We want to sell grooming salons a powered, height-adjustable table for dogs, about 1,500 a year. Groomers wreck their backs lifting big dogs and bending over small ones. The dog should step on by itself with the top no higher than 400 mm, then go up to at least 950 mm, in under a minute. It has to take a 150 kg dog. Reckon on twelve dogs a day for ten years. The groomer's hands are on the dog, so the height must be worked without them, and a foot at the controls must keep the 120 mm gap of ISO 13854 when the top comes down.

Give the dog at least 1,050 x 530 mm to stand on. The whole thing, knobs and all, has to fit a bay 1,550 mm long and 750 mm deep under a 2.4 m ceiling, and weigh under 100 kg so it can be delivered and moved. The dog is held from above at two points. A tied dog can throw 300 N into one of them, straight down or leaning 30 degrees out over the long edge. The holding height should adjust by at least 450 mm without tools. Salons have one ordinary earthed 230 V socket per bay. The groomer needs to plug in two appliances, charge two small devices, and keep tools and small stuff within reach. Expect splashes, hair and disinfectant every day, and a top that can be cleaned properly.

It should cost us no more than 700 euros to build. We're a tube and sheet-metal welding shop. We can drill and ream a welded frame but not machine one, and there's money for one plastic mould, no more.

---

**What the lift must do**

The brief asks for 550 mm of rise from a low start, and the low start is the hard part. I take the dog as 1,470 N and allow 60 kg, about 590 N, for the top, the restraint and the moving part of the arms: 2,060 N in all. Twelve dogs a day over 250 days and ten years is 30,000 lifts.

Parallel swinging arms would keep the top level with simple joints. But at just 550 mm of rise, with 850 mm arms going from 7.6 to 51 degrees, the top swings about 310 mm lengthwise. Even the shortest allowed top would then use nearly the whole bay. Crossed arms lift almost straight, so the spare length can go to the dog. I choose one scissor with 1,150 mm between end pins, standing at 51 degrees and folding to 7.6. The rise is 1,150 x (sin 51 - sin 7.6) = 742 mm, and the top drifts only 7 mm lengthwise.

The right ends of the arms are pinned and the left ends roll in channels. The rollers are 36 mm in a 37 mm gap, so the flanges hold them down as well as up, and a dog at one end cannot tip the top off.

**Getting the thrust under 10 kN**

One 24 V linear actuator between the arms is the cheapest drive that suits a foot switch. Its screw holds the height without power. I set 10,000 N and 240 mm of stroke as its limits.

With the upper eye on the arm's centreline, 163 mm from the centre pin, the top rises 6.7 mm per millimetre of stroke even if I stop at the permitted 400 mm. The dog alone then needs 9.9 kN, which leaves nothing for the table. So the eye stands on a bracket, 64 mm above the centreline. The ratio at the bottom falls to 4.1: 2,060 x 4.1 = 8.4 kN, and friction should bring it near 9 kN.

The bracket is 60 x 60 x 5 tube, because the whole thrust enters the arm there. A 6 mm doubler on the arm's rear wall spreads it.

The arms are 80 x 40 x 3 tube in S355. With the table down and the dog in the middle, each head end carries 1,030 N at 580 mm from the centre pin. That is 600 N·m, or about 74 MPa through the cross-section at the pin hole. The arms lie side by side, 100 mm apart, with the actuator between them. They fold into openings in the base cover, which is how the top gets down to 336 mm.

**A frame we can weld but not machine**

Base and top are stock box tube, sawn, drilled in jigs and MIG welded: 25 x 50 x 3 for the long base rails, and 25 x 50 x 1.5 for the top rim, where weight counts. Bracket cheeks and lugs are laser cut. Tracks, tray and boxes are folded sheet, 4 mm at most.

Welding pulls pin holes out of line. The base sleeves and head lugs are therefore drilled 20.2 mm in line after welding, and the arm bosses are reamed then for pressed bronze bushes. The pins are ground to 19.9 mm. Bores are masked or plugged for the powder coat.

The cost aim decides the finish. An all-stainless frame would suit the wet, but I keep stainless for the restraint, tool rail and hooks, which are handled and rubbed, and powder coat the rest.

The dog stands on 18 mm plywood, sealed all round, with a 3 mm rubber mat glued on. It lies loose in the rim and lifts out for cleaning. A 3 mm steel sheet of that area would weigh about 17 kg, twice the plywood.

The one mould goes to the clear drawer. The four acetal rollers are turned from rod.

**Feet, hands and water**

Two spring-return foot switches stand on a tray at the front. The outlet box hangs under the rim straight above them, where appliances are within reach, so it sets the foot gap. Its underside stops about 187 mm above the floor. A tray top at 42 mm and a 25 mm pedal leave 120 mm.

The outlet has two switched sockets and two USB ports. A breaker sits in the side of the box and a 30 mA leakage breaker in the plug. The mains cord runs inside the arms through grommets. The control unit is sealed to IP66 and the pedals to IP65, and base, arms and top are bonded to earth.

**Holding the dog**

A single post reaching over the middle of even the shortest top would see 150 N sideways at 1,035 mm and 260 N down at about 540 mm. In 20 x 20 x 3 tube that is about 290 MPa at a corner, well past the roughly 210 MPa at which 304 yields. Two posts with a crossbar share the load. The nearer one takes 132 N sideways: 137 N·m over about 900 mm³ gives 152 MPa.

The crossbar is made in two telescoping halves, so it fits the posts without forcing. M8 knobs clamp its height and width, and M10 knobs hold the posts in their sockets. Webbing loops hang from two eyes.

The pull tips the table hardest with table and bar fully up and the dog off the top: 150 N x 2.1 m = 315 N·m. Feet 267 mm out, under the top, would hold only (863 + 260) x 0.267 = 300 N·m. They stand 345 mm out instead, 20 mm past the top's edge, which holds 1,123 x 0.345 = 387 N·m.

Their ears are 50 x 12 mm plate. With the whole dog over one foot, 1,470 + 863 / 4 = 1,686 N acts 145 mm out from the rail. That is 244 N·m over 1,200 mm³, or 204 MPa, and about 225 at the gusset's tip, against a yield of 355. Ears of 36 x 8 mm would see 637 MPa.

**Assembly**

The feet go into the base first. The lower rollers are laid in their tracks, the rear arm is lowered in, and the axle is pushed through a hole in the rear rail. The same hole lets worn lower rollers be changed. Then come the front arm, the base and centre pins, and the top, fed over the upper rollers and pinned. The actuator, cables and electrical fittings follow, then tool rail, drawer and panel, and last the posts and crossbar. Loaded travel, end stops and earth continuity are tested on every table.

**Check against the brief**

- Heights: met, 336 and 1,079 mm with the feet wound out. An old or small dog would like it lower, but the foot gap stops that.
- Lift time: met, 240 mm at 5 to 8 mm/s is 30 to 48 s.
- 150 kg: thrust met on paper at 8.4 to 9 kN; to be tested, also with the dog right at one end, where the arms see up to twice the bending. The weak spot is the weld under the actuator bracket, where I estimate 270 MPa locally against a yield of 355. A break there drops the top, and the dog at one end may add 74 MPa, making 344. That is too near the yield, so the seat is a miss: the bracket needs a stronger one on the arm, and its shape and the stress left under it have to be worked out.
- Ten years: to be tested. I estimate about 38,000 full-load lifts for that weld, and far more with ordinary dogs. With the full load at one end, 38,000 x (270 / 344)³ leaves about 18,000, short of the 30,000, so the stronger seat must cure that too. The supplier must confirm the actuator's life.
- Standing area: met, 1,196 x 596 mm.
- Bay: met, about 1,385 mm over the knobs including drift, and 740 mm deep over the feet with the drawer shut. Missed with it open: it comes out 165 mm, which makes 872 mm. Will the buyer let the open drawer stand out 122 mm?
- Ceiling: met, 2,171 mm to the top knob.
- Mass: met by estimate, about 88 kg.
- Hands free: met, two foot switches work the height.
- Foot gap at the controls: 120 mm as drawn with nothing spare, so not assured: 1 mm of error in the actuator's closed length moves the top 4.1 mm. The top must stop higher, by a tolerance still to be worked out. Under the drawer, which is 70 mm deep, 121 mm remains above the base cover; a depth of 98 mm would leave only 93.
- Fingers: missed. They can be caught where the rear arm's foot runs under the cover's edge. The pedals must be held to run and stand at the front, away from that edge, but a pressure-sensitive strip on it must also stop the lowering. The arm passes only about 3 mm under the cover, so the strip's section and place have to be worked out, with its lead and its input on the control unit, and its stopping distance tried.
- Restraint: the posts take 300 N at 152 MPa; the grip of the knobs, the snap hooks and the loops are to be tested. Stability met, 387 N·m holding the table down against 315 N·m tipping it. Height adjustment met, 556 mm.
- Power: met, with two outlets and two USB ports on one plug.
- Tools and small things: met, with six hooks on the rail and the drawer.
- Our shop: met, with one mould, and welded frames that are only drilled, reamed and tapped.
- Splashes: missed at the outlet's own face, which is not sealed. The control unit, pedals and breaker are; the actuator's sealing must be confirmed with the supplier, and the plug has to stay dry. The outlet must be one that is splash-proof with plugs in, sized to keep the foot gap and the bay. If it has to be taller than this one, the top must stop higher by as much, and the 400 mm limit leaves 64 mm for that and the foot gap's tolerance together.
- Cleaning: met for reach, the panel lifts out. Disinfectant and hair are not shown: the drawer's polycarbonate, which some disinfectants crack, the coating and the mat's glue must be tried with the salons' products, and the tracks with hair in them.
- Cost: not costed; the parts and labour must be priced against the 700 euros before release. Stock tube, one actuator, one mould and little stainless serve it.

Three more points are open. Raised and empty, the table tips if someone pushes the crossbar with about 863 x 345 / 2,125 = 140 N. The feet already fill the bay's depth, so the base needs floor fixings, or the buyer must say what push it has to stand. The levelling feet are for levelling only: wound in by 12 mm, the cables touch the floor, so these must be clipped higher or the feet's travel cut short. And 381 mm between pins when closed is short for this class of actuator, so the supplier must confirm it before we order.

**Trapped fingers, a wet outlet and the bracket's seat**

The model that follows has no strip on the cover's edge, no splash-proof outlet and no stronger bracket seat. All three hold up its release, and so do the foot gap, the tipping push, the low cables, the cost and the buyer's answer on the open drawer.

design.py (build123d, millimetres) builds the pieces and their assembly, and ends with product, the parts list, where each made piece names the folder of its shop programs. Its other words: bodies: what moves as one, the first standing still; joins: how the copies of a body hold; joints: a tree, each at 0 in the pose drawn; after: joints that move first; holds_by: the pair that keeps a setting, or hand, or load; stops: copies that meet at the end of a range; loops: pins that close a linkage; cables: drawn only; order: each copy with the way it comes from, and how far; show: about six seconds of the product at work; comes_out: pulls right out; slack: loose by nature, but captive; along: threaded on before the wire is fixed; in_place: wound, tied or threaded where it sits; carries: the load of its use; yearly: how many are made in a year; spec: the ratings, loads, sizes and flows of such a product. Part 1 of 3:

FILE: design.py
"""Electric scissor-lift grooming table: 1250 x 650 top, 150 kg, 24 V linear actuator. Drawn fully raised."""
from math import atan2, cos, degrees, dist, radians, sin, tan

from build123d import *


# Stock: box tube as (wide, high, wall), round tube as (diameter, wall)
BASE_TUBE, RIM_TUBE, ARM_TUBE = (25, 50, 3), (25, 50, 1.5), (80, 40, 3)
JOIST_TUBE = (25, 40, 2)
STUB_TUBE, SLEEVE_TUBE, POST_TUBE = (60, 60, 5), (25, 25, 2), (20, 20, 2)
UPRIGHT_TUBE, SOCKET_TUBE = (20, 20, 3), (25, 25, 2.5)
BOSS_TUBE, PIVOT_TUBE, AXLE_TUBE = (31.75, 5.56), (28, 4.5), (25, 2)  # drawn tube
THIN, SHEET, THICK, PLATE = 1.5, 3, 4, 8
RELIEF, CORNER_GAP = 1, 0.3  # at the corners of folded sheet
VENT_D = 5  # lets the air out of welded tubes, and takes a cable clip
CLIP_RISE, FRONT_CLIP, REAR_CLIP, RAIL_CLIPS, JOIST_CLIPS = 9, -170, 495, (440, 150), (100, 420)  # cable clips along the tubes
GROMMET_HOLE, FOOT_WAY, BOX_WAY, CROSS_WAY, HEAD_WAY = 20, 520, 418, 55, 535  # the leads run inside the arms, and pass grommets at these places
RAIL_EARTH, ARM_EARTH, JOIST_EARTH = 480, 455, 370  # M4 screws that bond base, rear arm and top

# Base
BASE_L, BASE_W, BASE_Z, END_T, COVER_T = 1206, 400, 55, 4, 2  # BASE_Z: middle of the rails; long enough for the roller's whole run
BASE_IN = BASE_W / 2 - BASE_TUBE[0]
BASE_TOP = BASE_Z + BASE_TUBE[1] / 2 + COVER_T
CROSS_X = -7  # cross rail between the openings
OPENINGS = [(-545, -22, -20, 150), (8, 568, -126, -22)]  # x from, to, y from, to
FOOT_X, FOOT_Y, EAR_W, EAR_T, EAR_NOSE, EAR_SPLAY = 598, 345, 50, 12, 17, 10  # wide enough apart that a tied dog cannot tip the raised table
GUSSET_X, GUSSET_L, GUSSET_H = 582, 48, 36
STEM_TOP, STEM_LOW, FOOT_NUT_H = BASE_TOP + 10, 31, 8.4
INLET_Y, INLET_Z = 20, 43  # the gland that anchors the mains cord in the right end of the base
TRAY_W, TRAY_D, TRAY_H, TRAY_TOP = 194, 124, 18, 42  # set low, to leave a foot 120 between pedal and outlet box (ISO 13854)
PEDAL_X, PEDAL_Y, PEDAL_W, PEDAL_L, PEDAL_H, PEDAL_TILT = 52, -256, 66, 108, 25, 4
PEDAL_HINGE, PEDAL_SKIRT = (44, 12), 8  # y, z in the pedal; lower edge of the tread
PEDAL_SCREW, LEAD_Y, LEAD_D = 30, -214, 8

# Scissor
ANGLE, PIVOT_X, PIVOT_DROP = 51, 548, 2  # the drop lets the folded arm pass under the cover
PIVOT_Z = BASE_Z - PIVOT_DROP
LOWER, UPPER, OVERHANG = 565, 585, 19  # centre pin to foot, to head, and on to the tube's end; the foot half is short enough to fold into the base
FRONT_Y, REAR_Y = -77, 103
MID_Y = (FRONT_Y + REAR_Y) / 2
BOSS_HOLE, BOSS_PROUD, END_PLAY = 32, 4, 0.5
BUSH_BORE, BUSH_D, BUSH_L, FLANGE_D, FLANGE_T = 20, 23, 20, 30, 1.5  # flanged bronze bush, greased
BUSH_TIGHT, SEAT_L = 0.04, BUSH_L + 2  # s6 in a reamed H7 seat
SLEEVE_HOLE = 28.2
PIN_D = 19.9  # runs 0.05 free once it is plated and the press fit has closed the bush
PIN_HOLE, PIN_THREAD, PIN_END, WASHER_T = 20.2, 12, 18, 2.5  # sleeves and lugs are drilled in line after welding
KEEPER_L, KEEPER_R, KEEPER_SCREW = 48, 14, 5  # a plate under the rear nut keeps base and head pin from turning
NECK_D, NECK_L, BEVEL = 9.5, 3, 1
TRACK_GAP, TRACK_W = 37, 27
AXLE_D, AXLE_WAY, AXLE_SHORT = 20, 21, 2  # the lower axle goes in through the rear rail, and ends short of the tracks
AXLE_CLIP_D, AXLE_CLIP_T = 15, 1.5  # DIN 6799 15 holds it in
PULLER_D, PULLER_L, PULLER_PILOT, PULLER_DEPTH = 8, 16, 6.8, 20  # an M8 screw draws it out to change the rollers
ROLLER_D, ROLLER_W, ROLLER_BORE, ROLLER_EDGE = 36, 22, 20.2, 3
TRACK_SHIFT = (TRACK_GAP - ROLLER_D) / 2  # each roller lies on the flange that carries it
CENTRE = (PIVOT_X - LOWER * cos(radians(ANGLE)), PIVOT_Z + LOWER * sin(radians(ANGLE)))
FRONT_ARM = Pos(CENTRE[0], 0, CENTRE[1]) * Rot(0, ANGLE, 0)  # x runs to the foot
REAR_ARM = Pos(CENTRE[0], 0, CENTRE[1]) * Rot(0, -ANGLE, 0)  # x runs to the head
FOOT_ROLL_X = (REAR_ARM * Pos(-LOWER, 0, 0)).position.X
HEAD_ROLL_X = (FRONT_ARM * Pos(-UPPER, 0, 0)).position.X
HEAD_X, _, HEAD_Z = (REAR_ARM * Pos(UPPER, 0, 0)).position
FRONT_OUT, REAR_OUT = FRONT_Y - ARM_TUBE[0] / 2 - BOSS_PROUD, REAR_Y + ARM_TUBE[0] / 2 + BOSS_PROUD
FOOT_BOSS_L = ARM_TUBE[0] + 2 * BOSS_PROUD
CENTRE_BOSS_L = MID_Y - FRONT_OUT - FLANGE_T
FOOT_TUBE_Y = -15  # front end of the tube across the rear arm's foot
FRONT_SLEEVE_L = BASE_W / 2 + FRONT_OUT - FLANGE_T - END_PLAY
REAR_SLEEVE_L = BASE_W / 2 - FRONT_OUT - FOOT_BOSS_L - FLANGE_T - END_PLAY
LOWER_ROLLER_Y = BASE_IN - THICK - ROLLER_W - 2 * END_PLAY
AXLE_CLIP_Y = END_PLAY - LOWER_ROLLER_Y
SPACER_L = FOOT_TUBE_Y - AXLE_CLIP_Y - AXLE_CLIP_T - END_PLAY
LOWER_TRACK_L = (BASE_L - RIM_TUBE[0]) / 2 - END_T + CROSS_X
LOWER_TRACK_X = END_T + (LOWER_TRACK_L - BASE_L) / 2

# Actuator and its brackets
STROKE, EYE_W, EYE_R, EYE_HOLE, FORK_GAP = 240, 26, 14, 12.3, 27  # eyes for 12 mm pins
STUB_AT, STUB_PIN, CAP_T = 163, 64, 10  # upper eye: along the front arm, and above its middle
STUB_Y = FRONT_Y - ARM_TUBE[0] / 2 + 4  # the stub stands on both side walls of the arm
DOUBLER_L, DOUBLER_T, DOUBLER_WINDOW = 140, 6, 20  # a plate on the arm's rear wall spreads the stub's load; the cable clip stands in its window
ROD_LUG_L, ROD_LUG_W, SADDLE_X = 58, 36, 6
FORK_W = FORK_GAP + 2 * PLATE
STUB_L = MID_Y - FORK_W / 2 - STUB_Y
STUB_Z = (ARM_TUBE[1] + STUB_TUBE[1]) / 2
EYE_PIN_D, EYE_HEAD_D, EYE_HEAD_H, EYE_TAIL = 12, 18, 3, 5
CLIP_D, CLIP_T = 9, 1.1  # DIN 6799 9
UPPER_EYE = (FRONT_ARM * Pos(-STUB_AT, MID_Y, STUB_PIN)).position
LOWER_EYE = (REAR_ARM * Pos(ROD_LUG_L - LOWER, MID_Y, 0)).position
OPEN_L = dist(UPPER_EYE, LOWER_EYE)
ROD_SLOPE = degrees(atan2(UPPER_EYE.Z - LOWER_EYE.Z, UPPER_EYE.X - LOWER_EYE.X))
ACTUATOR = Pos(UPPER_EYE) * Rot(0, -ROD_SLOPE, 0) * Rot(0, 0, 180)  # x runs down the rod
GEAR_FROM, GEAR_TO, BARREL_TO, ROD_D, GUIDE_L = 56, 142, 360, 25, 16

# Control box on the front arm: a cover over the sealed control unit, with no mains terminal in it
BOX_AT, BOX_L, BOX_W, BOX_H = 346, 210, 90, 85
BOX_OFF = (BOX_W - ARM_TUBE[0]) / 2
BOX = FRONT_ARM * Pos(BOX_AT, FRONT_Y + BOX_OFF, ARM_TUBE[1] / 2)  # middle of its floor
CHASSIS_L, CHASSIS_H, CHASSIS_D, CHASSIS_LIP = BOX_L - 2 * (THIN + CORNER_GAP), BOX_H - THIN, BOX_W - THIN - CORNER_GAP, 22  # it laps inside the lid
LID_SCREWS = [(-70, 31), (70, 31)]
UNIT_AT, UNIT_SIZE, UNIT_FEET = (-20, -15), (116, 48, 60), 130
UNIT_STUDS = [(UNIT_AT[0] + s * UNIT_FEET / 2, UNIT_AT[1]) for s in (-1, 1)]
EARTH_AT = (90, -28)
GLAND_HOLE, CLINCH_HOLE, STUD_HOLE = 16.2, 5.4, 4  # M16 gland, M4 clinch nut and stud

# Top
TOP_L, TOP_W = 1250, 650
JOIST_Y, TIE_X = 137.5, 500  # the panel lifts out; it lies on joists, ties and a gusset in each corner
RIM_Z = HEAD_Z + ROLLER_D / 2 + SHEET + 1.5 * RIM_TUBE[1]
RIM_LOW, RIM_TOP = RIM_Z - RIM_TUBE[1] / 2, RIM_Z + RIM_TUBE[1] / 2
RIM_X, RIM_Y = (TOP_L - RIM_TUBE[0]) / 2, (TOP_W - RIM_TUBE[0]) / 2
END_RIM_L, RIM_MITRES, END_RIM_MITRES = RIM_Y - SOCKET_TUBE[0] / 2, (45, -45), (0, -45)
JOIST_OUT, JOIST_Z = JOIST_Y + JOIST_TUBE[0] / 2, RIM_LOW + JOIST_TUBE[1] / 2
JOIST_L = TOP_L - 2 * RIM_TUBE[0]
TIE_L = TOP_W / 2 - RIM_TUBE[0] - JOIST_OUT
UPPER_TRACK_X, UPPER_TRACK_L = -348, 536
UPPER_ROLLER_Y = JOIST_OUT - SHEET - ROLLER_W - 2 * END_PLAY
HEAD_BOSS_L = 2 * (JOIST_OUT - FLANGE_T - END_PLAY)
LUG_W, LUG_T, LUG_NOSE, LUG_RISE = 44, 6, 20, 102
PANEL_L, PANEL_W, PANEL_T, PANEL_R, MAT_T = 1196, 596, 18, 12, 3
PANEL_Z = RIM_LOW + JOIST_TUBE[1]
OUTLET_BOX = (148, 88, 64)  # no taller than the outlet, to clear the foot on the pedal
OUTLET_PLATE, OUTLET_FIELD = (146, 86), (112, 66)
OUTLET_CUT, OUTLET_LUG, OUTLET_SCREW = (124, 66), 16, 120.6  # two-gang wall box, type 146, with M4 screws in two lugs
OUTLET = Pos(0, -TOP_W / 2 + 9, RIM_LOW - OUTLET_BOX[1] / 2) * Rot(-90, 0, 0)  # z runs backward, y down
GLANDS, BACK_EARTH = [(-34, 14), (0, 14)], (-30, -20)  # mains in, and out to the control unit
BREAKER_Z, BREAKER_CUT, BREAKER_L = 44, (22, 30), 28  # the main switch, in the right wall of the outlet box
BREAKER = Pos(OUTLET_BOX[0] / 2, 0, BREAKER_Z) * Rot(0, 90, 0)  # in the outlet box
TOOL_X, TOOL_L, TOOL_D, TOOL_SCREW, SPACER_TUBE, TOOL_DROP = -376, 390, 16, 188, (10, 2.5), 12  # the posts stand at its ends and keep the hooks on
RIVNUT_D, RIVNUT_L, RIVNUT_HEAD = 6, 11, 1  # M4 rivet nut
TOOL_Z = RIM_LOW - TOOL_DROP - TOOL_D / 2
HOOK_X, HOOK_WIRE = [-542, -504, -481, -390, -365, -198], 3
HOOK_R = (TOOL_D + HOOK_WIRE) / 2 + 0.5
HOOK_PATH = [(8, 188, HOOK_R), (42, -188, 8), (8, 0, 0)]  # straight, then bend by degrees at radius
DRAWER_X, DRAWER_W, DRAWER_D, DRAWER_H, DRAWER_T, DRAFT = 278, 208, 188, 70, 2.5, 1  # shallow enough to leave 120 above the base cover
RIVNUT_X = (TOOL_X - TOOL_SCREW, TOOL_X + TOOL_SCREW, DRAWER_X)
DRAWER_FRONT = Rot(DRAFT - 90, 0, 0)
LIP_OUT, LIP_H, PULL_Z, PULL_OUT = 6.5, 14, 14, 12
TAIL_L, TAIL_H = 70, 18  # the lips run on behind the drawer and guide it when it is out
RUNNER_H, RUNNER_LEG = 18, 9.5  # its edge guides the drawer and its rear tab stops it
RUNNER_X, RUNNER_L = DRAWER_W / 2 + LIP_OUT + 3.5, DRAWER_D + TAIL_L + THIN
DRAWER_TOP = RIM_LOW - RUNNER_H + THIN + LIP_H
THUMB_D, THUMB_H = 16, 9.5  # a thumb screw under the rim catches the rear wall; without it the drawer pulls out
DRAWER_OUT = DRAWER_D - DRAWER_T - (RIM_TUBE[0] + THUMB_D) / 2 - (DRAWER_TOP - RIM_LOW + RIVNUT_HEAD + THUMB_H) * tan(radians(DRAFT))

# Overhead restraint
SOCKET_L, DRAIN_D = 80, 10  # the upright stands on the socket's floor, clear of the folded scissor
SOCKET_BORE = (20.3, 21)  # close across the table, where the knob does not press
UPRIGHT_L, SLEEVE_L = 1152, 182
SLEEVE_PLAY = (SLEEVE_TUBE[0] - POST_TUBE[0]) / 2 - SLEEVE_TUBE[2]
UPRIGHT_X, SLEEVE_TOP = RIM_X - SLEEVE_PLAY, RIM_TOP - SOCKET_L + UPRIGHT_L
BAR_Z = SLEEVE_TOP - 15
SLEEVE_IN = RIM_X - SLEEVE_TUBE[0] / 2
INNER_BAR_L, OUTER_BAR_L, WIDTH_KNOB_X = 760, 630, 33
BRACE_L, BRACE_SLOPE = 132, 52
KNOB_DROP, STUD_L = 139, 25
PILOT = {8: 10.5, 10: 12.5}  # collars of weld nuts to DIN 929
STOP_Z, STOP_SIZE = 1392, (5, 10, 20)
EYE_X, EYE_WIRE, EYE_BOW, EYE_LEG = (-340, 465), 4, 7.5, 6
EYE_PATH = [(EYE_LEG, 180, EYE_BOW), (EYE_LEG, 0, 0)]
SNAP_L, SNAP_WIRE, SNAP_BAR, SWIVEL = 45, 4, 3, 45
WEB_W, WEB_T, WEB_BEND, WEB_DOUBLE, NOOSE_L, NOOSE_SPLAY, NOOSE_R = 12, 1.5, 30, 320, 115, 6, 4
PLY = WEB_T + 0.02  # the plies lie on each other
NOOSE_TIP = NOOSE_L - ((NOOSE_R + WEB_BEND) * cos(radians(NOOSE_SPLAY)) - WEB_BEND - PLY / 2) / sin(radians(NOOSE_SPLAY))
LOOP_PATH = [(WEB_DOUBLE, -NOOSE_SPLAY, WEB_BEND), (NOOSE_L, 2 * NOOSE_SPLAY, 60), (NOOSE_TIP, 180 - 2 * NOOSE_SPLAY, NOOSE_R),
             (NOOSE_TIP, 2 * NOOSE_SPLAY, 60), (NOOSE_L, -NOOSE_SPLAY, WEB_BEND), (WEB_DOUBLE, 0, 0)]
TAB_L, TAB_R, LOOP_DROP = 35, 1.5 * PLY, 5  # the tab goes round the snap hook's bar and is sewn over both ends of the loop
TAB_PATH = [(TAB_L, 180, TAB_R), (TAB_L, 0, 0)]
SLIDER_DROP, SLIDER_SLOT = (310, 206), 2 * WEB_T - 0.4  # the slider pinches both plies

# Folded pieces: floor along x and y, thickness, and the height of the wall on each side (0: +x, 90: +y ...)
LOWER_TRACK_PAN = (LOWER_TRACK_L, TRACK_GAP + 2 * THICK, THICK, {90: TRACK_W, 270: TRACK_W})
UPPER_TRACK_PAN = (UPPER_TRACK_L, TRACK_GAP + 2 * SHEET, SHEET, {90: TRACK_W, 270: TRACK_W})
TRAY_PAN = (TRAY_W, TRAY_D, THICK, dict.fromkeys((0, 180, 90), TRAY_H))
CHASSIS_PAN = (CHASSIS_L, CHASSIS_H, THIN, {0: CHASSIS_LIP, 180: CHASSIS_LIP, 90: CHASSIS_LIP, 270: CHASSIS_D})
LID_PAN = (BOX_L, BOX_W, THIN, dict.fromkeys((0, 180, 90), BOX_H - 1))
OUTLET_PAN = (OUTLET_BOX[0], OUTLET_BOX[1] - 2 * THIN, THIN, dict.fromkeys((0, 180), OUTLET_BOX[2] - THIN))
BACK_PAN = (*OUTLET_BOX[:2], THIN, dict.fromkeys((90, 270), OUTLET_BOX[2]))
RUNNER_PAN = (RUNNER_L, RUNNER_H, THIN, dict.fromkeys((0, 90, 270), RUNNER_LEG))

# Drilled holes: mouth, direction, diameter, depth, and "tap" if threaded
X, Y, Z, DOWN = (1, 0, 0), (0, 1, 0), (0, 0, 1), (0, 0, -1)


def across(tube, x, d, z=0):
    return (x, -tube[0] / 2, z), Y, d, tube[0]


def below(tube, x, d=VENT_D):
    return (x, 0, -tube[1] / 2), Z, d, tube[2] + 4


def above(tube, x, d):
    return (x, 0, tube[1] / 2), DOWN, d, tube[2] + 4


def beside(tube, x, d=VENT_D, side=1, z=0):
    """In the rear wall (side 1) or the front wall (-1)."""
    return (x, side * tube[0] / 2, z), (0, -side, 0), d, tube[2] + 4


HOLES = {
    "front_rail": [across(BASE_TUBE, PIVOT_X, SLEEVE_HOLE, -PIVOT_DROP), *(beside(BASE_TUBE, x) for x in RAIL_CLIPS), (*beside(BASE_TUBE, RAIL_EARTH, 4), "tap")],
    "rear_rail": [across(BASE_TUBE, PIVOT_X, SLEEVE_HOLE, -PIVOT_DROP), across(BASE_TUBE, FOOT_ROLL_X, AXLE_WAY, -PIVOT_DROP),
                  (*beside(BASE_TUBE, PIVOT_X - KEEPER_L, KEEPER_SCREW, z=-PIVOT_DROP), "tap")],
    "inlet_bar": [((INLET_Y, -END_T / 2, INLET_Z - BASE_Z), Y, 16, END_T, "tap")],
    "front_sleeve": [((0, 0, 0), Z, PIN_HOLE, FRONT_SLEEVE_L)],
    "rear_sleeve": [((0, 0, 0), Z, PIN_HOLE, REAR_SLEEVE_L)],
    "cross_rail": [below(RIM_TUBE, 0)],
    "lower_track": [((FOOT_ROLL_X - LOWER_TRACK_X, 0, 0), Z, AXLE_WAY + 2 * TRACK_SHIFT, THICK)],
    "ear": [((0, 0, EAR_T), DOWN, 10, EAR_T, "tap")],
    "front_arm": [*(across(ARM_TUBE, x, BOSS_HOLE) for x in (-UPPER, 0, LOWER)), beside(ARM_TUBE, FRONT_CLIP),
                  below(ARM_TUBE, FOOT_WAY, GROMMET_HOLE), above(ARM_TUBE, BOX_WAY, GROMMET_HOLE), beside(ARM_TUBE, CROSS_WAY, GROMMET_HOLE)],
    "rear_arm": [*(across(ARM_TUBE, x, BOSS_HOLE) for x in (-LOWER, 0, UPPER)), beside(ARM_TUBE, REAR_CLIP), (*beside(ARM_TUBE, ARM_EARTH, 4), "tap"),
                 beside(ARM_TUBE, CROSS_WAY, GROMMET_HOLE, -1), beside(ARM_TUBE, HEAD_WAY, GROMMET_HOLE)],
    "eye_plate": [((0, 0, PLATE), DOWN, EYE_HOLE, PLATE)],
    "head_lug": [((0, 0, LUG_T), DOWN, PIN_HOLE, LUG_T), ((0, KEEPER_L, LUG_T), DOWN, KEEPER_SCREW, LUG_T, "tap")],
    "front_rim": [below(RIM_TUBE, x, RIVNUT_D) for x in RIVNUT_X],
    "rear_rim": [below(RIM_TUBE, 0)],
    "joist": [*(below(JOIST_TUBE, x) for x in JOIST_CLIPS), (*below(JOIST_TUBE, JOIST_EARTH, 4), "tap")],
    "tie": [below(JOIST_TUBE, 0)],
    "socket": [above(SOCKET_TUBE, (SOCKET_L - RIM_TUBE[1]) / 2, PILOT[10])],
    "sleeve": [above(SLEEVE_TUBE, SLEEVE_L / 2 - KNOB_DROP, PILOT[8])],
    "outer_bar": [above(SLEEVE_TUBE, WIDTH_KNOB_X - SLEEVE_IN + OUTER_BAR_L / 2, PILOT[8])],
    "brace": [((0, -POST_TUBE[0] / 2, 0), Y, 3, POST_TUBE[2] + 4)],
    "tool_rail": [((-TOOL_D / 2, 0, s * TOOL_SCREW), X, 4.5, TOOL_D) for s in (-1, 1)],
}
LOW, HIGH = (Align.CENTER, Align.CENTER, Align.MIN), (Align.CENTER, Align.CENTER, Align.MAX)


# Shared features
def drilled(blank, holes):
    with BuildPart() as p:
        add(blank)
        for mouth, way, d, depth, *_ in holes:
            with Locations(Plane(mouth, z_dir=way)):
                Cylinder(d / 2, depth, align=LOW, mode=Mode.SUBTRACT)
    return p.part


def box_tube(tube, length, holes=(), mitres=(0, 0)):
    """Along x about its middle; a mitre moves the cut by tan x y."""
    w, h, wall = tube
    with BuildPart() as p:
        with BuildSketch(Plane.YZ):
            RectangleRounded(w, h, wall + 1)
            RectangleRounded(w - 2 * wall, h - 2 * wall, 1, mode=Mode.SUBTRACT)
        extrude(amount=length / 2 + w, both=True)
        for end, mitre in zip((-1, 1), mitres):
            split(bisect_by=Plane((end * length / 2, 0, 0), z_dir=(-end, end * tan(radians(mitre)), 0)))
    return drilled(p.part, holes)


def round_tube(tube, length):
    with BuildPart() as p:
        Cylinder(tube[0] / 2, length, align=LOW)
        Hole(tube[0] / 2 - tube[1])
    return p.part


def turned(profile):
    """Revolves (radius, z) corners about z."""
    with BuildPart() as p:
        with BuildSketch(Plane.XZ):
            Polygon(*profile, align=None)
        revolve(axis=Axis.Z)
    return p.part

def pan(length, width, t, walls):
    """Folded sheet, floor on z = 0, inner radius t, with square reliefs where two walls meet."""
    half = {0: length / 2, 90: width / 2, 180: length / 2, 270: width / 2}

    def reach(side, setback):
        return half[side % 360] - (setback if side % 360 in walls else 0)

    with BuildPart() as p:
        with BuildSketch():
            with Locations((-reach(180, 2 * t), -reach(270, 2 * t))):
                Rectangle(reach(0, 2 * t) + reach(180, 2 * t), reach(90, 2 * t) + reach(270, 2 * t), align=Align.MIN)
        extrude(amount=t)
        for side, height in walls.items():
            with BuildSketch(Plane.XZ.rotated((0, 0, side)).offset(reach(side - 90, t + CORNER_GAP))):
                with Locations((half[side] - 2 * t, 2 * t)):
                    Circle(2 * t)
                    Circle(t, mode=Mode.SUBTRACT)
                    Rectangle(2 * t, 2 * t, align=(Align.MIN, Align.MAX), mode=Mode.INTERSECT)
                with Locations((half[side] - t, 2 * t)):
                    Rectangle(t, height - 2 * t, align=Align.MIN)
            extrude(amount=-reach(side - 90, t + CORNER_GAP) - reach(side + 90, t + CORNER_GAP))
        for side in walls:
            if (side + 90) % 360 in walls:
                with Locations(Rot(0, 0, side) * Pos(half[side], half[(side + 90) % 360], 0)):
                    Box(*[2 * (2 * t + RELIEF)] * 3, mode=Mode.SUBTRACT)
    return p.part

def bent(path, section):
    """Sweeps a section from the origin, heading +y, along straights and bends in the xy plane."""
    with BuildPart() as p:
        with BuildLine() as line:
            at, way = Vector(), Vector(Y)
            for straight, angle, radius in path:
                edge = Line(at, at + way * straight)
                if angle:
                    edge = JernArc(edge @ 1, way, radius, angle)
                at, way = edge @ 1, edge % 1
        with BuildSketch(Plane.XZ):
            add(section)
        sweep(path=line.wire())
    return p.part


def boss_profile(length):
    """Tube with a bush seat reamed in each end."""
    out, bore, seat = BOSS_TUBE[0] / 2, BOSS_TUBE[0] / 2 - BOSS_TUBE[1], BUSH_D / 2
    end = [(bore, SEAT_L + (seat - bore) / tan(radians(59))), (seat, SEAT_L), (seat, 0.5), (seat + 0.5, 0), (out, 0)]
    return end + [(r, length - z) for r, z in reversed(end)]


def pin_profile(length):
    """A ground body from z = 0, with a thread and its relief beyond each shoulder."""
    thread = PIN_THREAD / 2
    end = [(0, -PIN_END), (thread - 1.25, -PIN_END), (thread, 1.25 - PIN_END), (thread, -NECK_L), (NECK_D / 2, -NECK_L), (NECK_D / 2, 0), (PIN_D / 2 - BEVEL, 0), (PIN_D / 2, BEVEL)]
    return end + [(r, length - z) for r, z in reversed(end)]


def axle(length, d=AXLE_D):
    with BuildPart() as p:
        Cylinder(d / 2, length)
        chamfer(p.edges().filter_by(GeomType.CIRCLE), BEVEL)
    return p.part


# Base
def make_front_rail():
    return box_tube(BASE_TUBE, BASE_L - 2 * END_T, HOLES["front_rail"])


def make_rear_rail():
    return box_tube(BASE_TUBE, BASE_L - 2 * END_T, HOLES["rear_rail"])


def make_cross_rail():
    return box_tube(RIM_TUBE, 2 * BASE_IN, HOLES["cross_rail"])


def make_end_bar():
    with BuildPart() as p:
        Box(BASE_W, END_T, BASE_TUBE[1])
    return p.part


def make_inlet_bar():
    return drilled(make_end_bar(), HOLES["inlet_bar"])


def make_base_cover():
    with BuildPart() as p:
        with BuildSketch():
            RectangleRounded(BASE_L, BASE_W, 2)
            for x0, x1, y0, y1 in OPENINGS:
                with Locations(((x0 + x1) / 2, (y0 + y1) / 2)):
                    RectangleRounded(x1 - x0, y1 - y0, 8, mode=Mode.SUBTRACT)
        extrude(amount=COVER_T)
    return p.part


def make_ear():
    with BuildPart() as p:
        with BuildSketch() as s:
            with Locations(Rot(0, 0, -EAR_SPLAY) * Pos(0, EAR_NOSE)):
                RectangleRounded(EAR_W, FOOT_Y, 10, align=(Align.CENTER, Align.MAX))
            split(bisect_by=Plane.XZ.offset(FOOT_Y - BASE_W / 2), keep=Keep.BOTTOM)
        extrude(amount=EAR_T)
    return drilled(p.part, HOLES["ear"])


def make_gusset():
    with BuildPart() as p:
        with BuildSketch():
            Polygon((0, 0), (0, -GUSSET_H), (THICK, -GUSSET_H), (GUSSET_L, -THICK), (GUSSET_L, 0), align=None)
        extrude(amount=THICK)
    return p.part


def make_lower_track():
    return drilled(pan(*LOWER_TRACK_PAN), HOLES["lower_track"])


def make_front_sleeve():
    return drilled(round_tube(PIVOT_TUBE, FRONT_SLEEVE_L), HOLES["front_sleeve"])


def make_rear_sleeve():
    return drilled(round_tube(PIVOT_TUBE, REAR_SLEEVE_L), HOLES["rear_sleeve"])


TRAY = Pos(0, -(BASE_W + TRAY_D) / 2, TRAY_TOP) * Rot(180, 0, 0)


def make_pedal_tray():
    holes = [(PEDAL_Y - PEDAL_SCREW, 4.5), (PEDAL_Y + PEDAL_SCREW, 4.5), (LEAD_Y, LEAD_D)]
    return drilled(pan(*TRAY_PAN), [((s * PEDAL_X, TRAY.position.Y - y, 0), Z, d, THICK) for s in (-1, 1) for y, d in holes])


# Scissor
ARM_L = LOWER + UPPER + 2 * OVERHANG


def make_front_arm():
    return drilled(Pos((LOWER - UPPER) / 2, 0, 0) * box_tube(ARM_TUBE, ARM_L), HOLES["front_arm"])


def make_rear_arm():
    return drilled(Pos((UPPER - LOWER) / 2, 0, 0) * box_tube(ARM_TUBE, ARM_L), HOLES["rear_arm"])


def make_foot_boss():
    return turned(boss_profile(FOOT_BOSS_L))


def make_centre_boss():
    return turned(boss_profile(CENTRE_BOSS_L))


def make_head_boss():
    return turned(boss_profile(HEAD_BOSS_L))


FOOT_TUBE_L, HEAD_TUBE_L = REAR_OUT - FOOT_TUBE_Y, 2 * (UPPER_ROLLER_Y - END_PLAY)


def make_foot_tube():
    return round_tube(BOSS_TUBE, FOOT_TUBE_L)


def make_head_tube():
    return round_tube(BOSS_TUBE, HEAD_TUBE_L)


def make_axle_spacer():
    return round_tube(AXLE_TUBE, SPACER_L)


LOWER_AXLE_L, UPPER_AXLE_L = 2 * (LOWER_ROLLER_Y + ROLLER_W - AXLE_SHORT), 2 * (UPPER_ROLLER_Y + ROLLER_W)
AXLE_GROOVE_W = AXLE_CLIP_T + 0.05


def make_lower_axle():
    with BuildPart() as p:
        add(axle(LOWER_AXLE_L))
        with Locations((0, 0, AXLE_CLIP_Y)):
            add(round_tube((AXLE_D, (AXLE_D - AXLE_CLIP_D) / 2), AXLE_GROOVE_W), mode=Mode.SUBTRACT)
        with Locations((0, 0, LOWER_AXLE_L / 2)):
            CounterBoreHole(PULLER_PILOT / 2, PULLER_D / 2, PULLER_L, PULLER_DEPTH)
        with Locations((0, 0, LOWER_AXLE_L / 2 - PULLER_DEPTH)):
            Cone(0, PULLER_PILOT / 2, 0.3 * PULLER_PILOT, align=HIGH, mode=Mode.SUBTRACT)
    return p.part


def make_upper_axle():
    return axle(UPPER_AXLE_L)


def make_roller():
    with BuildPart() as p:
        Cylinder(ROLLER_D / 2, ROLLER_W, align=LOW)
        chamfer(p.edges().sort_by(Axis.Z)[-1], ROLLER_EDGE)  # clears the bends of the track
        Hole(ROLLER_BORE / 2)
    return p.part


BASE_PIN_L, HEAD_PIN_L = BASE_W + END_PLAY, 2 * (JOIST_OUT + LUG_T) + END_PLAY
CENTRE_PIN_L = REAR_OUT - FRONT_OUT + 2 * FLANGE_T + END_PLAY


def make_base_pin():
    return turned(pin_profile(BASE_PIN_L))


def make_centre_pin():
    return turned(pin_profile(CENTRE_PIN_L))


def make_head_pin():
    return turned(pin_profile(HEAD_PIN_L))


def make_pin_keeper():
    with BuildPart() as p:
        with BuildSketch() as s:
            Circle(KEEPER_R)
            SlotCenterPoint((0, KEEPER_L / 2), (0, KEEPER_L), KEEPER_R + 2)
            fillet(s.vertices().filter_by_position(Axis.Y, 1, KEEPER_R), 5)
            Circle(PIN_THREAD / 2 + 0.25, mode=Mode.SUBTRACT)
            with Locations((0, KEEPER_L)):
                Circle(KEEPER_SCREW / 2 + 0.25, mode=Mode.SUBTRACT)
        extrude(amount=WASHER_T)
    return p.part


def make_bracket_stub():
    return box_tube(STUB_TUBE, STUB_L)


def make_bracket_doubler():
    with BuildPart() as p:
        with BuildSketch():
            RectangleRounded(DOUBLER_L, ARM_TUBE[1], 4)
            with Locations((FRONT_CLIP + STUB_AT, 0)):
                Circle(DOUBLER_WINDOW / 2, mode=Mode.SUBTRACT)
        extrude(amount=DOUBLER_T)
    return p.part


def make_bracket_cheek():
    with BuildPart() as p:
        with BuildSketch():
            with Locations((0, STUB_Z - STUB_PIN)):
                RectangleRounded(*STUB_TUBE[:2], 2)
        extrude(amount=PLATE)
    return drilled(p.part, HOLES["eye_plate"])


def make_bracket_cap():
    with BuildPart() as p:
        Box(STUB_L + FORK_W, STUB_TUBE[0], CAP_T)
    return p.part


def make_rod_lug():
    with BuildPart() as p:
        with BuildSketch():
            Circle(ROD_LUG_W / 2)
            Rectangle(ROD_LUG_L - SADDLE_X, ROD_LUG_W, align=(Align.MAX, Align.CENTER))
            with Locations((-ROD_LUG_L, 0)):
                Circle(BOSS_HOLE / 2, mode=Mode.SUBTRACT)
        extrude(amount=PLATE)
    return drilled(p.part, HOLES["eye_plate"])


GROOVE_Z, GROOVE_W = FORK_W + 2 * END_PLAY, CLIP_T + 0.05
EYE_PIN_L = GROOVE_Z + EYE_TAIL


def make_eye_pin():
    r, head = EYE_PIN_D / 2, EYE_HEAD_D / 2
    return turned([(0, -EYE_HEAD_H), (head, -EYE_HEAD_H), (head, 0), (r, 0), (r, GROOVE_Z), (CLIP_D / 2, GROOVE_Z), (CLIP_D / 2, GROOVE_Z + GROOVE_W),
                   (r, GROOVE_Z + GROOVE_W), (r, EYE_PIN_L - BEVEL), (r - BEVEL, EYE_PIN_L), (0, EYE_PIN_L)])


CHASSIS = Pos(0, BOX_W / 2, CHASSIS_H / 2) * Rot(90, 0, 0)  # in the box; the pan's floor is the rear wall
LID = Pos(0, 0, BOX_H) * Rot(180, 0, 0)


def make_box_chassis():
    holes = [(*at, STUD_HOLE) for at in (*UNIT_STUDS, EARTH_AT)] + [(BOX_WAY - BOX_AT, -BOX_OFF, GROMMET_HOLE + 10)]
    floor = [((x, -CHASSIS_H / 2, BOX_W / 2 - y), Y, d, THIN) for x, y, d in holes]
    lip = [((x, CHASSIS_H / 2 - THIN, BOX_W / 2 - y), Y, CLINCH_HOLE, THIN) for x, y in LID_SCREWS]
    return drilled(pan(*CHASSIS_PAN), floor + lip)


def make_box_lid():
    holes = [(*at, 4.5) for at in LID_SCREWS] + [(*EARTH_AT, STUD_HOLE)]
    return drilled(pan(*LID_PAN), [((x, -y, 0), Z, d, THIN) for x, y, d in holes])


# Top
def make_front_rim():
    return box_tube(RIM_TUBE, 2 * RIM_X, HOLES["front_rim"], RIM_MITRES)


def make_rear_rim():
    return box_tube(RIM_TUBE, 2 * RIM_X, HOLES["rear_rim"], RIM_MITRES)


def make_end_rim():
    return box_tube(RIM_TUBE, END_RIM_L, mitres=END_RIM_MITRES)


def make_socket():
    with BuildPart() as p:
        add(box_tube(SOCKET_TUBE, SOCKET_L, HOLES["socket"]))
        with BuildSketch(Plane.YZ):
            RectangleRounded(*SOCKET_BORE, 1)
        extrude(amount=SOCKET_L, both=True, mode=Mode.SUBTRACT)
    return p.part


def make_socket_floor():
    with BuildPart() as p:
        with BuildSketch():
            RectangleRounded(*SOCKET_TUBE[:2], SOCKET_TUBE[2] + 1)
            Circle(DRAIN_D / 2, mode=Mode.SUBTRACT)
        extrude(amount=SHEET)
    return p.part


def make_joist():
    return box_tube(JOIST_TUBE, JOIST_L, HOLES["joist"])


def make_tie():
    return box_tube(JOIST_TUBE, TIE_L, HOLES["tie"])


def make_track_bearer():
    return box_tube(RIM_TUBE, UPPER_TRACK_L)


def make_upper_track():
    return pan(*UPPER_TRACK_PAN)


def make_head_lug():
    with BuildPart() as p:
        with BuildSketch():
            with Locations((0, -LUG_NOSE)):
                RectangleRounded(LUG_W, LUG_NOSE + LUG_RISE, 4, align=(Align.CENTER, Align.MIN))
        extrude(amount=LUG_T)
    return drilled(p.part, HOLES["head_lug"])


def slab(thickness):
    with BuildPart() as p:
        with BuildSketch():
            RectangleRounded(PANEL_L, PANEL_W, PANEL_R)
        extrude(amount=thickness)
    return p.part


def make_panel():
    return slab(PANEL_T)


def make_mat():
    return slab(MAT_T)


def outlet_opening(inset=0):
    """The opening for the outlet's body, with a lug for each screw."""
    with BuildSketch() as s:
        RectangleRounded(OUTLET_CUT[0] - 2 * inset, OUTLET_CUT[1] - 2 * inset, 3)
        with GridLocations(OUTLET_SCREW, 0, 2, 1):
            RectangleRounded(OUTLET_LUG + 2 * inset, OUTLET_LUG + 2 * inset, 3, mode=Mode.SUBTRACT)
    return s.sketch


def make_outlet_box():
    """Front and sides. It nests in the back with no reliefs, and the seam is welded shut all round."""
    with BuildPart() as p:
        add(pan(*OUTLET_PAN))
        fillet(p.edges().filter_by(Axis.X).group_by(Axis.Z)[-1], THIN)
        with BuildSketch():
            add(outlet_opening())
            with GridLocations(OUTLET_SCREW, 0, 2, 1):
                Circle(CLINCH_HOLE / 2)
        extrude(amount=THIN, mode=Mode.SUBTRACT)
        with Locations(BREAKER):
            Box(*BREAKER_CUT, THIN, align=HIGH, mode=Mode.SUBTRACT)
    return p.part


def make_outlet_back():
    """Roof, back and floor."""
    holes = [(*at, GLAND_HOLE) for at in GLANDS] + [(*BACK_EARTH, STUD_HOLE)]
    return drilled(pan(*BACK_PAN), [((x, -y, 0), Z, d, THIN) for x, y, d in holes])


def make_runner():
    return pan(*RUNNER_PAN)


def make_drawer():
    """Its mouth lies on z = 0 and its front on y = 0. A side core forms the front and the pull."""
    lean, t = tan(radians(DRAFT)), DRAWER_T
    with BuildPart() as p:
        with BuildSketch():
            with Locations((0, DRAWER_D / 2 - 5)):
                RectangleRounded(DRAWER_W, DRAWER_D + 10, 4)
        extrude(amount=-DRAWER_H, taper=DRAFT)
        fillet(p.faces().sort_by(Axis.Z)[0].edges(), 2)
        with BuildSketch(Plane.XZ):  # the two lips that ride on the runners
            a, b = DRAWER_W / 2 - t, DRAWER_W / 2 + LIP_OUT
            Polygon((a, 0), (a + TAIL_H * lean, -TAIL_H), (a + t - TAIL_H * lean, -TAIL_H), (a + t - t * lean, -t),
                    (b - t, -t), (b - t + LIP_H * lean, -LIP_H), (b - LIP_H * lean, -LIP_H), (b, 0), align=None)
            mirror(about=Plane.YZ)
        extrude(amount=-DRAWER_D - TAIL_L)
        split(bisect_by=Plane(DRAWER_FRONT))
        with BuildSketch():
            with Locations((0, DRAWER_D / 2)):
                RectangleRounded(DRAWER_W - 2 * t, DRAWER_D - 2 * t, 2.5)
        extrude(amount=t - DRAWER_H, taper=DRAFT, mode=Mode.SUBTRACT)
        fillet(p.faces().filter_by(Plane.XY).sort_by(Axis.Z)[1].edges(), 0.7)
        with BuildSketch(Plane.XZ.offset(-t)):  # the pull
            with Locations((0, PULL_Z - DRAWER_H)):
                Rectangle(DRAWER_W - 12, t)
        extrude(amount=PULL_OUT + t, taper=DRAFT)
    return p.part


def make_tool_rail():
    return drilled(axle(TOOL_L, TOOL_D), HOLES["tool_rail"])


def make_rail_post():
    return round_tube(SPACER_TUBE, TOOL_DROP - RIVNUT_HEAD)


def make_hook():
    return bent(HOOK_PATH, Circle(HOOK_WIRE / 2))


# Overhead restraint
def make_upright():
    return box_tube(UPRIGHT_TUBE, UPRIGHT_L)


def make_sleeve_stop():
    with BuildPart() as p:
        Box(*STOP_SIZE)
    return p.part


def make_corner_sleeve():
    return box_tube(SLEEVE_TUBE, SLEEVE_L, HOLES["sleeve"])


def make_inner_bar():
    return box_tube(POST_TUBE, INNER_BAR_L)


def make_outer_bar():
    return box_tube(SLEEVE_TUBE, OUTER_BAR_L, HOLES["outer_bar"])


BRACE_MITRES = (BRACE_SLOPE, BRACE_SLOPE - 90)


def make_brace():
    return box_tube(POST_TUBE, BRACE_L, HOLES["brace"], BRACE_MITRES)


def make_eye():
    return bent(EYE_PATH, Circle(EYE_WIRE / 2))


def make_loop():
    return bent(LOOP_PATH, Rectangle(WEB_T, WEB_W))

def make_loop_tab():
    return bent(TAB_PATH, Rectangle(WEB_T, WEB_W))


# Bought parts
def nut(d, flats, height, dome=0, depth=0):
    with BuildPart() as p:
        with BuildSketch():
            RegularPolygon(flats / 2, 6, major_radius=False)
        extrude(amount=height)
        if dome:
            Cylinder(0.475 * flats, dome, align=LOW)
            fillet(p.edges().sort_by(Axis.Z)[-1], 0.45 * flats)
        Cylinder(d / 2, depth or height, align=LOW, mode=Mode.SUBTRACT)
    return p.part


def weld_nut(d, flats, height):
    with BuildPart() as p:
        add(nut(d, flats, height))
        Cylinder(PILOT[d] / 2 - 0.1, 1, align=HIGH)
        Hole(d / 2)
    return p.part


def gland(d, flats):
    return turned([(d / 4, -8), (d / 2, -8), (d / 2, 0), (flats / 2, 0), (flats / 2, 20), (0.475 * d, 25), (d / 4, 25)])


def screw(d, length):
    """ISO 7380 button head."""
    return turned([(0, -length), (d / 2, -length), (d / 2, 0), (0.95 * d, 0), (0.86 * d, 0.22 * d), (0.39 * d, 0.55 * d), (0, 0.55 * d)])

def square_plug(tube, head):
    w, h, wall = tube
    with BuildPart() as p:
        with BuildSketch():
            RectangleRounded(w, h, wall + 1)
        extrude(amount=head)
        with BuildSketch():
            RectangleRounded(w - 2 * wall + 0.08, h - 2 * wall + 0.08, 1.04)  # its ribs stand 0.5 proud and fold over
        extrude(amount=-15)
    return p.part


def knob(d, lobes, reach, hub, rise, rim):
    """Lobed knob with a conical back; the tip of its stud is at z = 0."""
    with BuildPart() as p:
        add(turned([(0, 0), (d / 2, 0), (d / 2, STUD_L), (hub / 2, STUD_L), (reach, STUD_L + rise), (reach, STUD_L + rise + rim / 2), (reach * 0.8, STUD_L + rise + rim), (0, STUD_L + rise + rim)]))
        with PolarLocations(reach * (1 + 4.4 / lobes**1.2), lobes, 180 / lobes):
            Cylinder(reach * 10.2 / lobes**1.65, 4 * STUD_L + 2 * rise, mode=Mode.SUBTRACT)
    return p.part


def e_clip(groove, outside, t):
    """DIN 6799, open toward +x."""
    with BuildPart() as p:
        add(round_tube((outside, (outside - groove) / 2), t))
        Box(outside, 0.84 * groove, 4, align=(Align.MIN, Align.CENTER, Align.CENTER), mode=Mode.SUBTRACT)
    return p.part


def make_grommet():
    """Its groove takes the wall of an arm, below z = 0."""
    r, wall = GROMMET_HOLE / 2, ARM_TUBE[2]
    return turned([(r - 2, 2), (r + 2, 2), (r + 2, 0), (r, 0), (r, -wall), (r + 2, -wall), (r, -wall - 2), (r - 2, -wall - 2)])


def cable_clip(wall):
    """A barbed stem below z = 0 and a strap round the x axis."""
    with BuildPart() as p:
        with Locations(Pos(0, 0, CLIP_RISE) * Rot(0, 90, 0)):
            Cylinder(CLIP_RISE - 0.8, 5)
            Hole(CLIP_RISE - 2)
        add(turned([(0, -8), (1.5, -8), (VENT_D / 2 + 0.5, -wall), (VENT_D / 2, -wall), (VENT_D / 2, 0), (6, 0), (6, 1.5), (0, 1.5)]))
    return p.part


def make_actuator_motor():
    with BuildPart() as p:
        with BuildSketch(Plane.XZ):
            Circle(EYE_R)
            Rectangle(GEAR_FROM + 4, 2 * EYE_R, align=(Align.MIN, Align.CENTER))
            Circle(EYE_HOLE / 2, mode=Mode.SUBTRACT)
        extrude(amount=EYE_W / 2, both=True)
        with BuildSketch(Plane.YZ.offset(GEAR_FROM)):  # gear housing
            with Locations((0, 8)):
                RectangleRounded(60, 72, 16)
        extrude(amount=GEAR_TO - GEAR_FROM)
        fillet(p.faces().sort_by(Axis.X)[-1].edges(), 6)
        with BuildSketch(Plane.XY.offset(42)):  # motor
            with Locations((GEAR_FROM + 4, 0)):
                Circle(29)
        extrude(amount=46)
        fillet(p.faces().sort_by(Axis.Z)[-1].edges(), 6)
        with Locations(Plane.YZ.offset(GEAR_TO)), Locations((0, 30)), GridLocations(20, 0, 2, 1):  # screw bosses
            Cylinder(4, 10, align=LOW)
        with Locations(Plane.YZ.offset(BARREL_TO - GUIDE_L - 12 - STROKE)):
            Cylinder(15, GEAR_TO, align=LOW, mode=Mode.SUBTRACT)
    return p.part


def make_actuator_barrel():
    with BuildPart() as p:
        with BuildSketch(Plane.YZ.offset(GEAR_TO)):
            RectangleRounded(36, 36, 12)
            Circle(ROD_D / 2 + 0.1, mode=Mode.SUBTRACT)
        extrude(amount=BARREL_TO - GEAR_TO)
        with Locations(Plane.YZ.offset(GEAR_TO)):
            Cylinder(15, BARREL_TO - GEAR_TO - GUIDE_L, align=LOW, mode=Mode.SUBTRACT)
        with Locations(Pos(BARREL_TO - GUIDE_L / 2, 18, 0) * Rot(90, 0, 0)):  # the guide's screw
            Cylinder(2.5, 2)
    return p.part


def make_actuator_rod():
    with BuildPart() as p:
        with Locations(Plane.YZ.offset(BARREL_TO - GUIDE_L)):
            Cylinder(14.9, 12, align=HIGH)
            Cylinder(ROD_D / 2, OPEN_L - BARREL_TO + GUIDE_L, align=LOW)
        with Locations(Pos(OPEN_L, 0, 0) * Rot(90, 0, 0)):
            Cylinder(EYE_R, EYE_W)
            Hole(EYE_HOLE / 2)
    return p.part


def make_pedal_base():
    with BuildPart() as p:
        with BuildSketch():
            RectangleRounded(PEDAL_W - 6, PEDAL_L - 8, 4)
        extrude(amount=PEDAL_H - 3 - (PEDAL_HINGE[0] + PEDAL_L / 2 - 4) * tan(radians(PEDAL_TILT)))
        with Locations(Pos(0, *PEDAL_HINGE) * Rot(0, 90, 0)):
            Cylinder(2, PEDAL_W)
        with Locations((0, LEAD_Y - PEDAL_Y, 0)):  # the lead's boot
            Cylinder(LEAD_D / 2 - 0.4, 10, align=HIGH)
        with GridLocations(0, 2 * PEDAL_SCREW, 1, 2):
            Cylinder(2, 10, align=LOW, mode=Mode.SUBTRACT)
    return p.part


def make_pedal_tread():
    with BuildPart() as p:
        with BuildSketch(Plane.XY.offset(PEDAL_SKIRT)):
            RectangleRounded(PEDAL_W, PEDAL_L, 6)
        extrude(amount=PEDAL_H - PEDAL_SKIRT)
        fillet(p.faces().sort_by(Axis.Z)[-1].edges(), 3)
        with BuildSketch():
            RectangleRounded(PEDAL_W - 5, PEDAL_L - 4, 4)
        extrude(amount=PEDAL_H - 3, mode=Mode.SUBTRACT)
        with Locations(Pos(0, *PEDAL_HINGE) * Rot(0, 90, 0)):
            Cylinder(2.1, PEDAL_W, mode=Mode.SUBTRACT)
    return p.part


def make_outlet():
    """Its back lies on z = 0 and it faces +z."""
    with BuildPart() as p:
        with BuildSketch():
            RectangleRounded(OUTLET_PLATE[0] - 4, OUTLET_PLATE[1] - 4, 3)
            with GridLocations(OUTLET_SCREW, 0, 2, 1):
                Circle(2.25, mode=Mode.SUBTRACT)
        extrude(amount=3)
        Box(*OUTLET_FIELD, 9, align=LOW)
        with Locations((0, -14, 9)), GridLocations(14, 0, 2, 1):  # switches
            Box(12, 18, 2, align=LOW)
        with Locations((0, 13, 9)):  # pilot lamp
            Cylinder(2, 1, align=LOW)
        extrude(outlet_opening(2), amount=26, dir=DOWN)
        with BuildSketch(Plane.XY.offset(9)):
            with Locations((0, 25)), GridLocations(32, 0, 2, 1):  # USB type A
                Rectangle(13, 5.5)
            for x in (-39, 39):  # multi-standard outlets
                with Locations((x, -2)):
                    SlotOverall(17, 4.5, rotation=90)
                with Locations((x, 2)):
                    Circle(3.75)
                with Locations((x, -23)), PolarLocations(9.5, 2):
                    SlotOverall(10, 5)
                    RegularPolygon(4.8, 3)
        extrude(amount=-16, mode=Mode.SUBTRACT)
    return p.part


def make_outlet_fascia():
    with BuildPart() as p:
        with BuildSketch():
            RectangleRounded(*OUTLET_PLATE, 5)
        extrude(amount=8)
        fillet(p.faces().sort_by(Axis.Z)[-1].edges(), 2)
        with BuildSketch():
            RectangleRounded(OUTLET_PLATE[0] - 4, OUTLET_PLATE[1] - 4, 3)
        extrude(amount=6, mode=Mode.SUBTRACT)
        Box(*OUTLET_FIELD, 20, mode=Mode.SUBTRACT)
    return p.part


def make_control_unit():
    with BuildPart() as p:
        Box(*UNIT_SIZE, align=LOW)
        fillet(p.edges().filter_by(Axis.Z), 5)
        with BuildSketch():
            SlotCenterToCenter(UNIT_FEET, 14)
            with GridLocations(UNIT_FEET, 0, 2, 1):
                Circle(2.25, mode=Mode.SUBTRACT)
        extrude(amount=3)
    return p.part


def make_breaker():
    with BuildPart() as p:
        Box(BREAKER_CUT[0] - 0.3, BREAKER_CUT[1] - 0.3, BREAKER_L, align=HIGH)
        Box(BREAKER_CUT[0] + 4, BREAKER_CUT[1] + 4, 2, align=LOW)
        Box(BREAKER_CUT[0] - 4, BREAKER_CUT[1] - 6, 7, align=LOW)
        with Locations((0, 0, -THIN)):  # catches
            Box(8, BREAKER_CUT[1] + 1, 3, align=HIGH)
    return p.part


def make_mains_plug():
    with BuildPart() as p:
        Box(75, 45, 34, align=LOW)
        fillet(p.edges(), 6)
        with Locations(Plane((-37, 0, 17), z_dir=(-1, 0, 0))), PolarLocations(10, 3):  # live, neutral and earth
            Cylinder(2.4, 19, align=LOW)
    return p.part


def snap_bow(mode):
    """The hook's upper ring without its mouth, or the mouth alone."""
    with BuildPart() as p:
        with Locations(Pos(0, 0, -5) * Rot(0, 90, 0)):
            Torus(5 + SNAP_WIRE / 2, SNAP_WIRE / 2)
        with Locations((0, -6.5, -5)):
            Box(6, 6, EYE_WIRE + 0.6, mode=mode)
    return p.part


def make_snap_hook():
    """Hangs from the origin; the swivel turns its lower ring."""
    with BuildPart() as p:
        add(snap_bow(Mode.SUBTRACT))
        with Locations((0, 0, -11)):
            Cylinder(3.5, SNAP_L - 24, align=HIGH)
        with BuildLine(Plane.YZ.rotated((0, 0, SWIVEL))) as ring:
            FilletPolyline((-10, -SNAP_L), (10, -SNAP_L), (10, 14 - SNAP_L), (-10, 14 - SNAP_L), radius=3.5, close=True)
        with BuildSketch(Plane((0, 0, -SNAP_L), z_dir=Vector(Y).rotate(Axis.Z, SWIVEL))):
            Circle(SNAP_BAR / 2)
        sweep(path=ring.wire())
    return p.part


def make_slider():
    with BuildPart() as p:
        with BuildSketch():
            RectangleRounded(5, WEB_W + 3, 1.5)
            Rectangle(SLIDER_SLOT, WEB_W + 0.4, mode=Mode.SUBTRACT)
        extrude(amount=12, both=True)
    return p.part


def y_axis(x, y, z, way=1):
    """A place whose z points backward (way 1) or forward (-1)."""
    return Pos(x, y, z) * Rot(-90 * way, 0, 0)


SIDES = (-1, 1)
CORNERS = [(sx, sy) for sy in SIDES for sx in SIDES]
UPEND, ALONG_Y, FLIP = Rot(0, -90, 0), Rot(0, 0, 90), Rot(180, 0, 0)
PINS = [(PIVOT_X, -END_PLAY / 2, PIVOT_Z, BASE_PIN_L), (CENTRE[0], MID_Y, CENTRE[1], CENTRE_PIN_L), (HEAD_X, -END_PLAY / 2, HEAD_Z, HEAD_PIN_L)]
PIN_ENDS = [y_axis(x, y + s * length / 2, z, s) for x, y, z, length in PINS for s in SIDES]
KEEPERS = [PIN_ENDS[1] * Rot(0, 0, 90), PIN_ENDS[5] * Rot(0, 0, 180)]
BOSSES = [(PIVOT_X, FRONT_OUT, PIVOT_Z, FOOT_BOSS_L), (CENTRE[0], FRONT_OUT, CENTRE[1], CENTRE_BOSS_L),
          (CENTRE[0], MID_Y + FLANGE_T, CENTRE[1], CENTRE_BOSS_L), (HEAD_X, -HEAD_BOSS_L / 2, HEAD_Z, HEAD_BOSS_L)]
BAR_LOW = (BAR_Z - SLEEVE_PLAY - POST_TUBE[1] / 2, BAR_Z - SLEEVE_TUBE[1] / 2)  # undersides of the inner and outer bar
HANGS = [Pos(x, 0, z - EYE_LEG - EYE_BOW + EYE_WIRE / 2) for x, z in zip(EYE_X, BAR_LOW)]
LOOPS = [at * Pos(0, 0, -SNAP_L) * Rot(0, 0, SWIVEL) for at in HANGS]
BAR_TRAVEL = SLEEVE_TOP - SLEEVE_L - STOP_Z - STOP_SIZE[2] / 2
BAR_CLOSE = SLEEVE_IN - OUTER_BAR_L - EYE_X[0] - EYE_BOW - EYE_WIRE / 2
FOOT_TURN = (BASE_TOP - EAR_T - FOOT_NUT_H - STEM_LOW) / 1.5 * 360
CABLE_CLIPS = [FRONT_ARM * y_axis(FRONT_CLIP, FRONT_Y + ARM_TUBE[0] / 2, 0), REAR_ARM * y_axis(REAR_CLIP, REAR_Y + ARM_TUBE[0] / 2, 0),
               *(y_axis(x, -BASE_IN, BASE_Z) for x in RAIL_CLIPS), Pos(JOIST_CLIPS[0], -JOIST_Y, RIM_LOW) * ALONG_Y * FLIP, Pos(JOIST_CLIPS[1], JOIST_Y, RIM_LOW) * FLIP]
GROMMETS = [FRONT_ARM * Pos(FOOT_WAY, FRONT_Y, -ARM_TUBE[1] / 2) * FLIP, FRONT_ARM * Pos(BOX_WAY, FRONT_Y, ARM_TUBE[1] / 2), FRONT_ARM * y_axis(CROSS_WAY, FRONT_Y + ARM_TUBE[0] / 2, 0),
            *(REAR_ARM * y_axis(x, REAR_Y + s * ARM_TUBE[0] / 2, 0, s) for x, s in zip((CROSS_WAY, HEAD_WAY), SIDES))]
BONDS = [y_axis(RAIL_EARTH, -BASE_IN, BASE_Z), REAR_ARM * y_axis(ARM_EARTH, REAR_Y + ARM_TUBE[0] / 2, 0), Pos(JOIST_EARTH, JOIST_Y, RIM_LOW) * FLIP]
INLET = Pos(BASE_L / 2, INLET_Y, INLET_Z) * Rot(0, 90, 0)
PLUG_AT = (440, 260, 0)  # its cord is 3 m long

if __name__ == "__main__":
    hand = {-1: Rot(0, 0, 180), 1: Rot(0, 0, 0)}
    outward = {s: hand[s] * Rot(0, 90, 0) for s in SIDES}
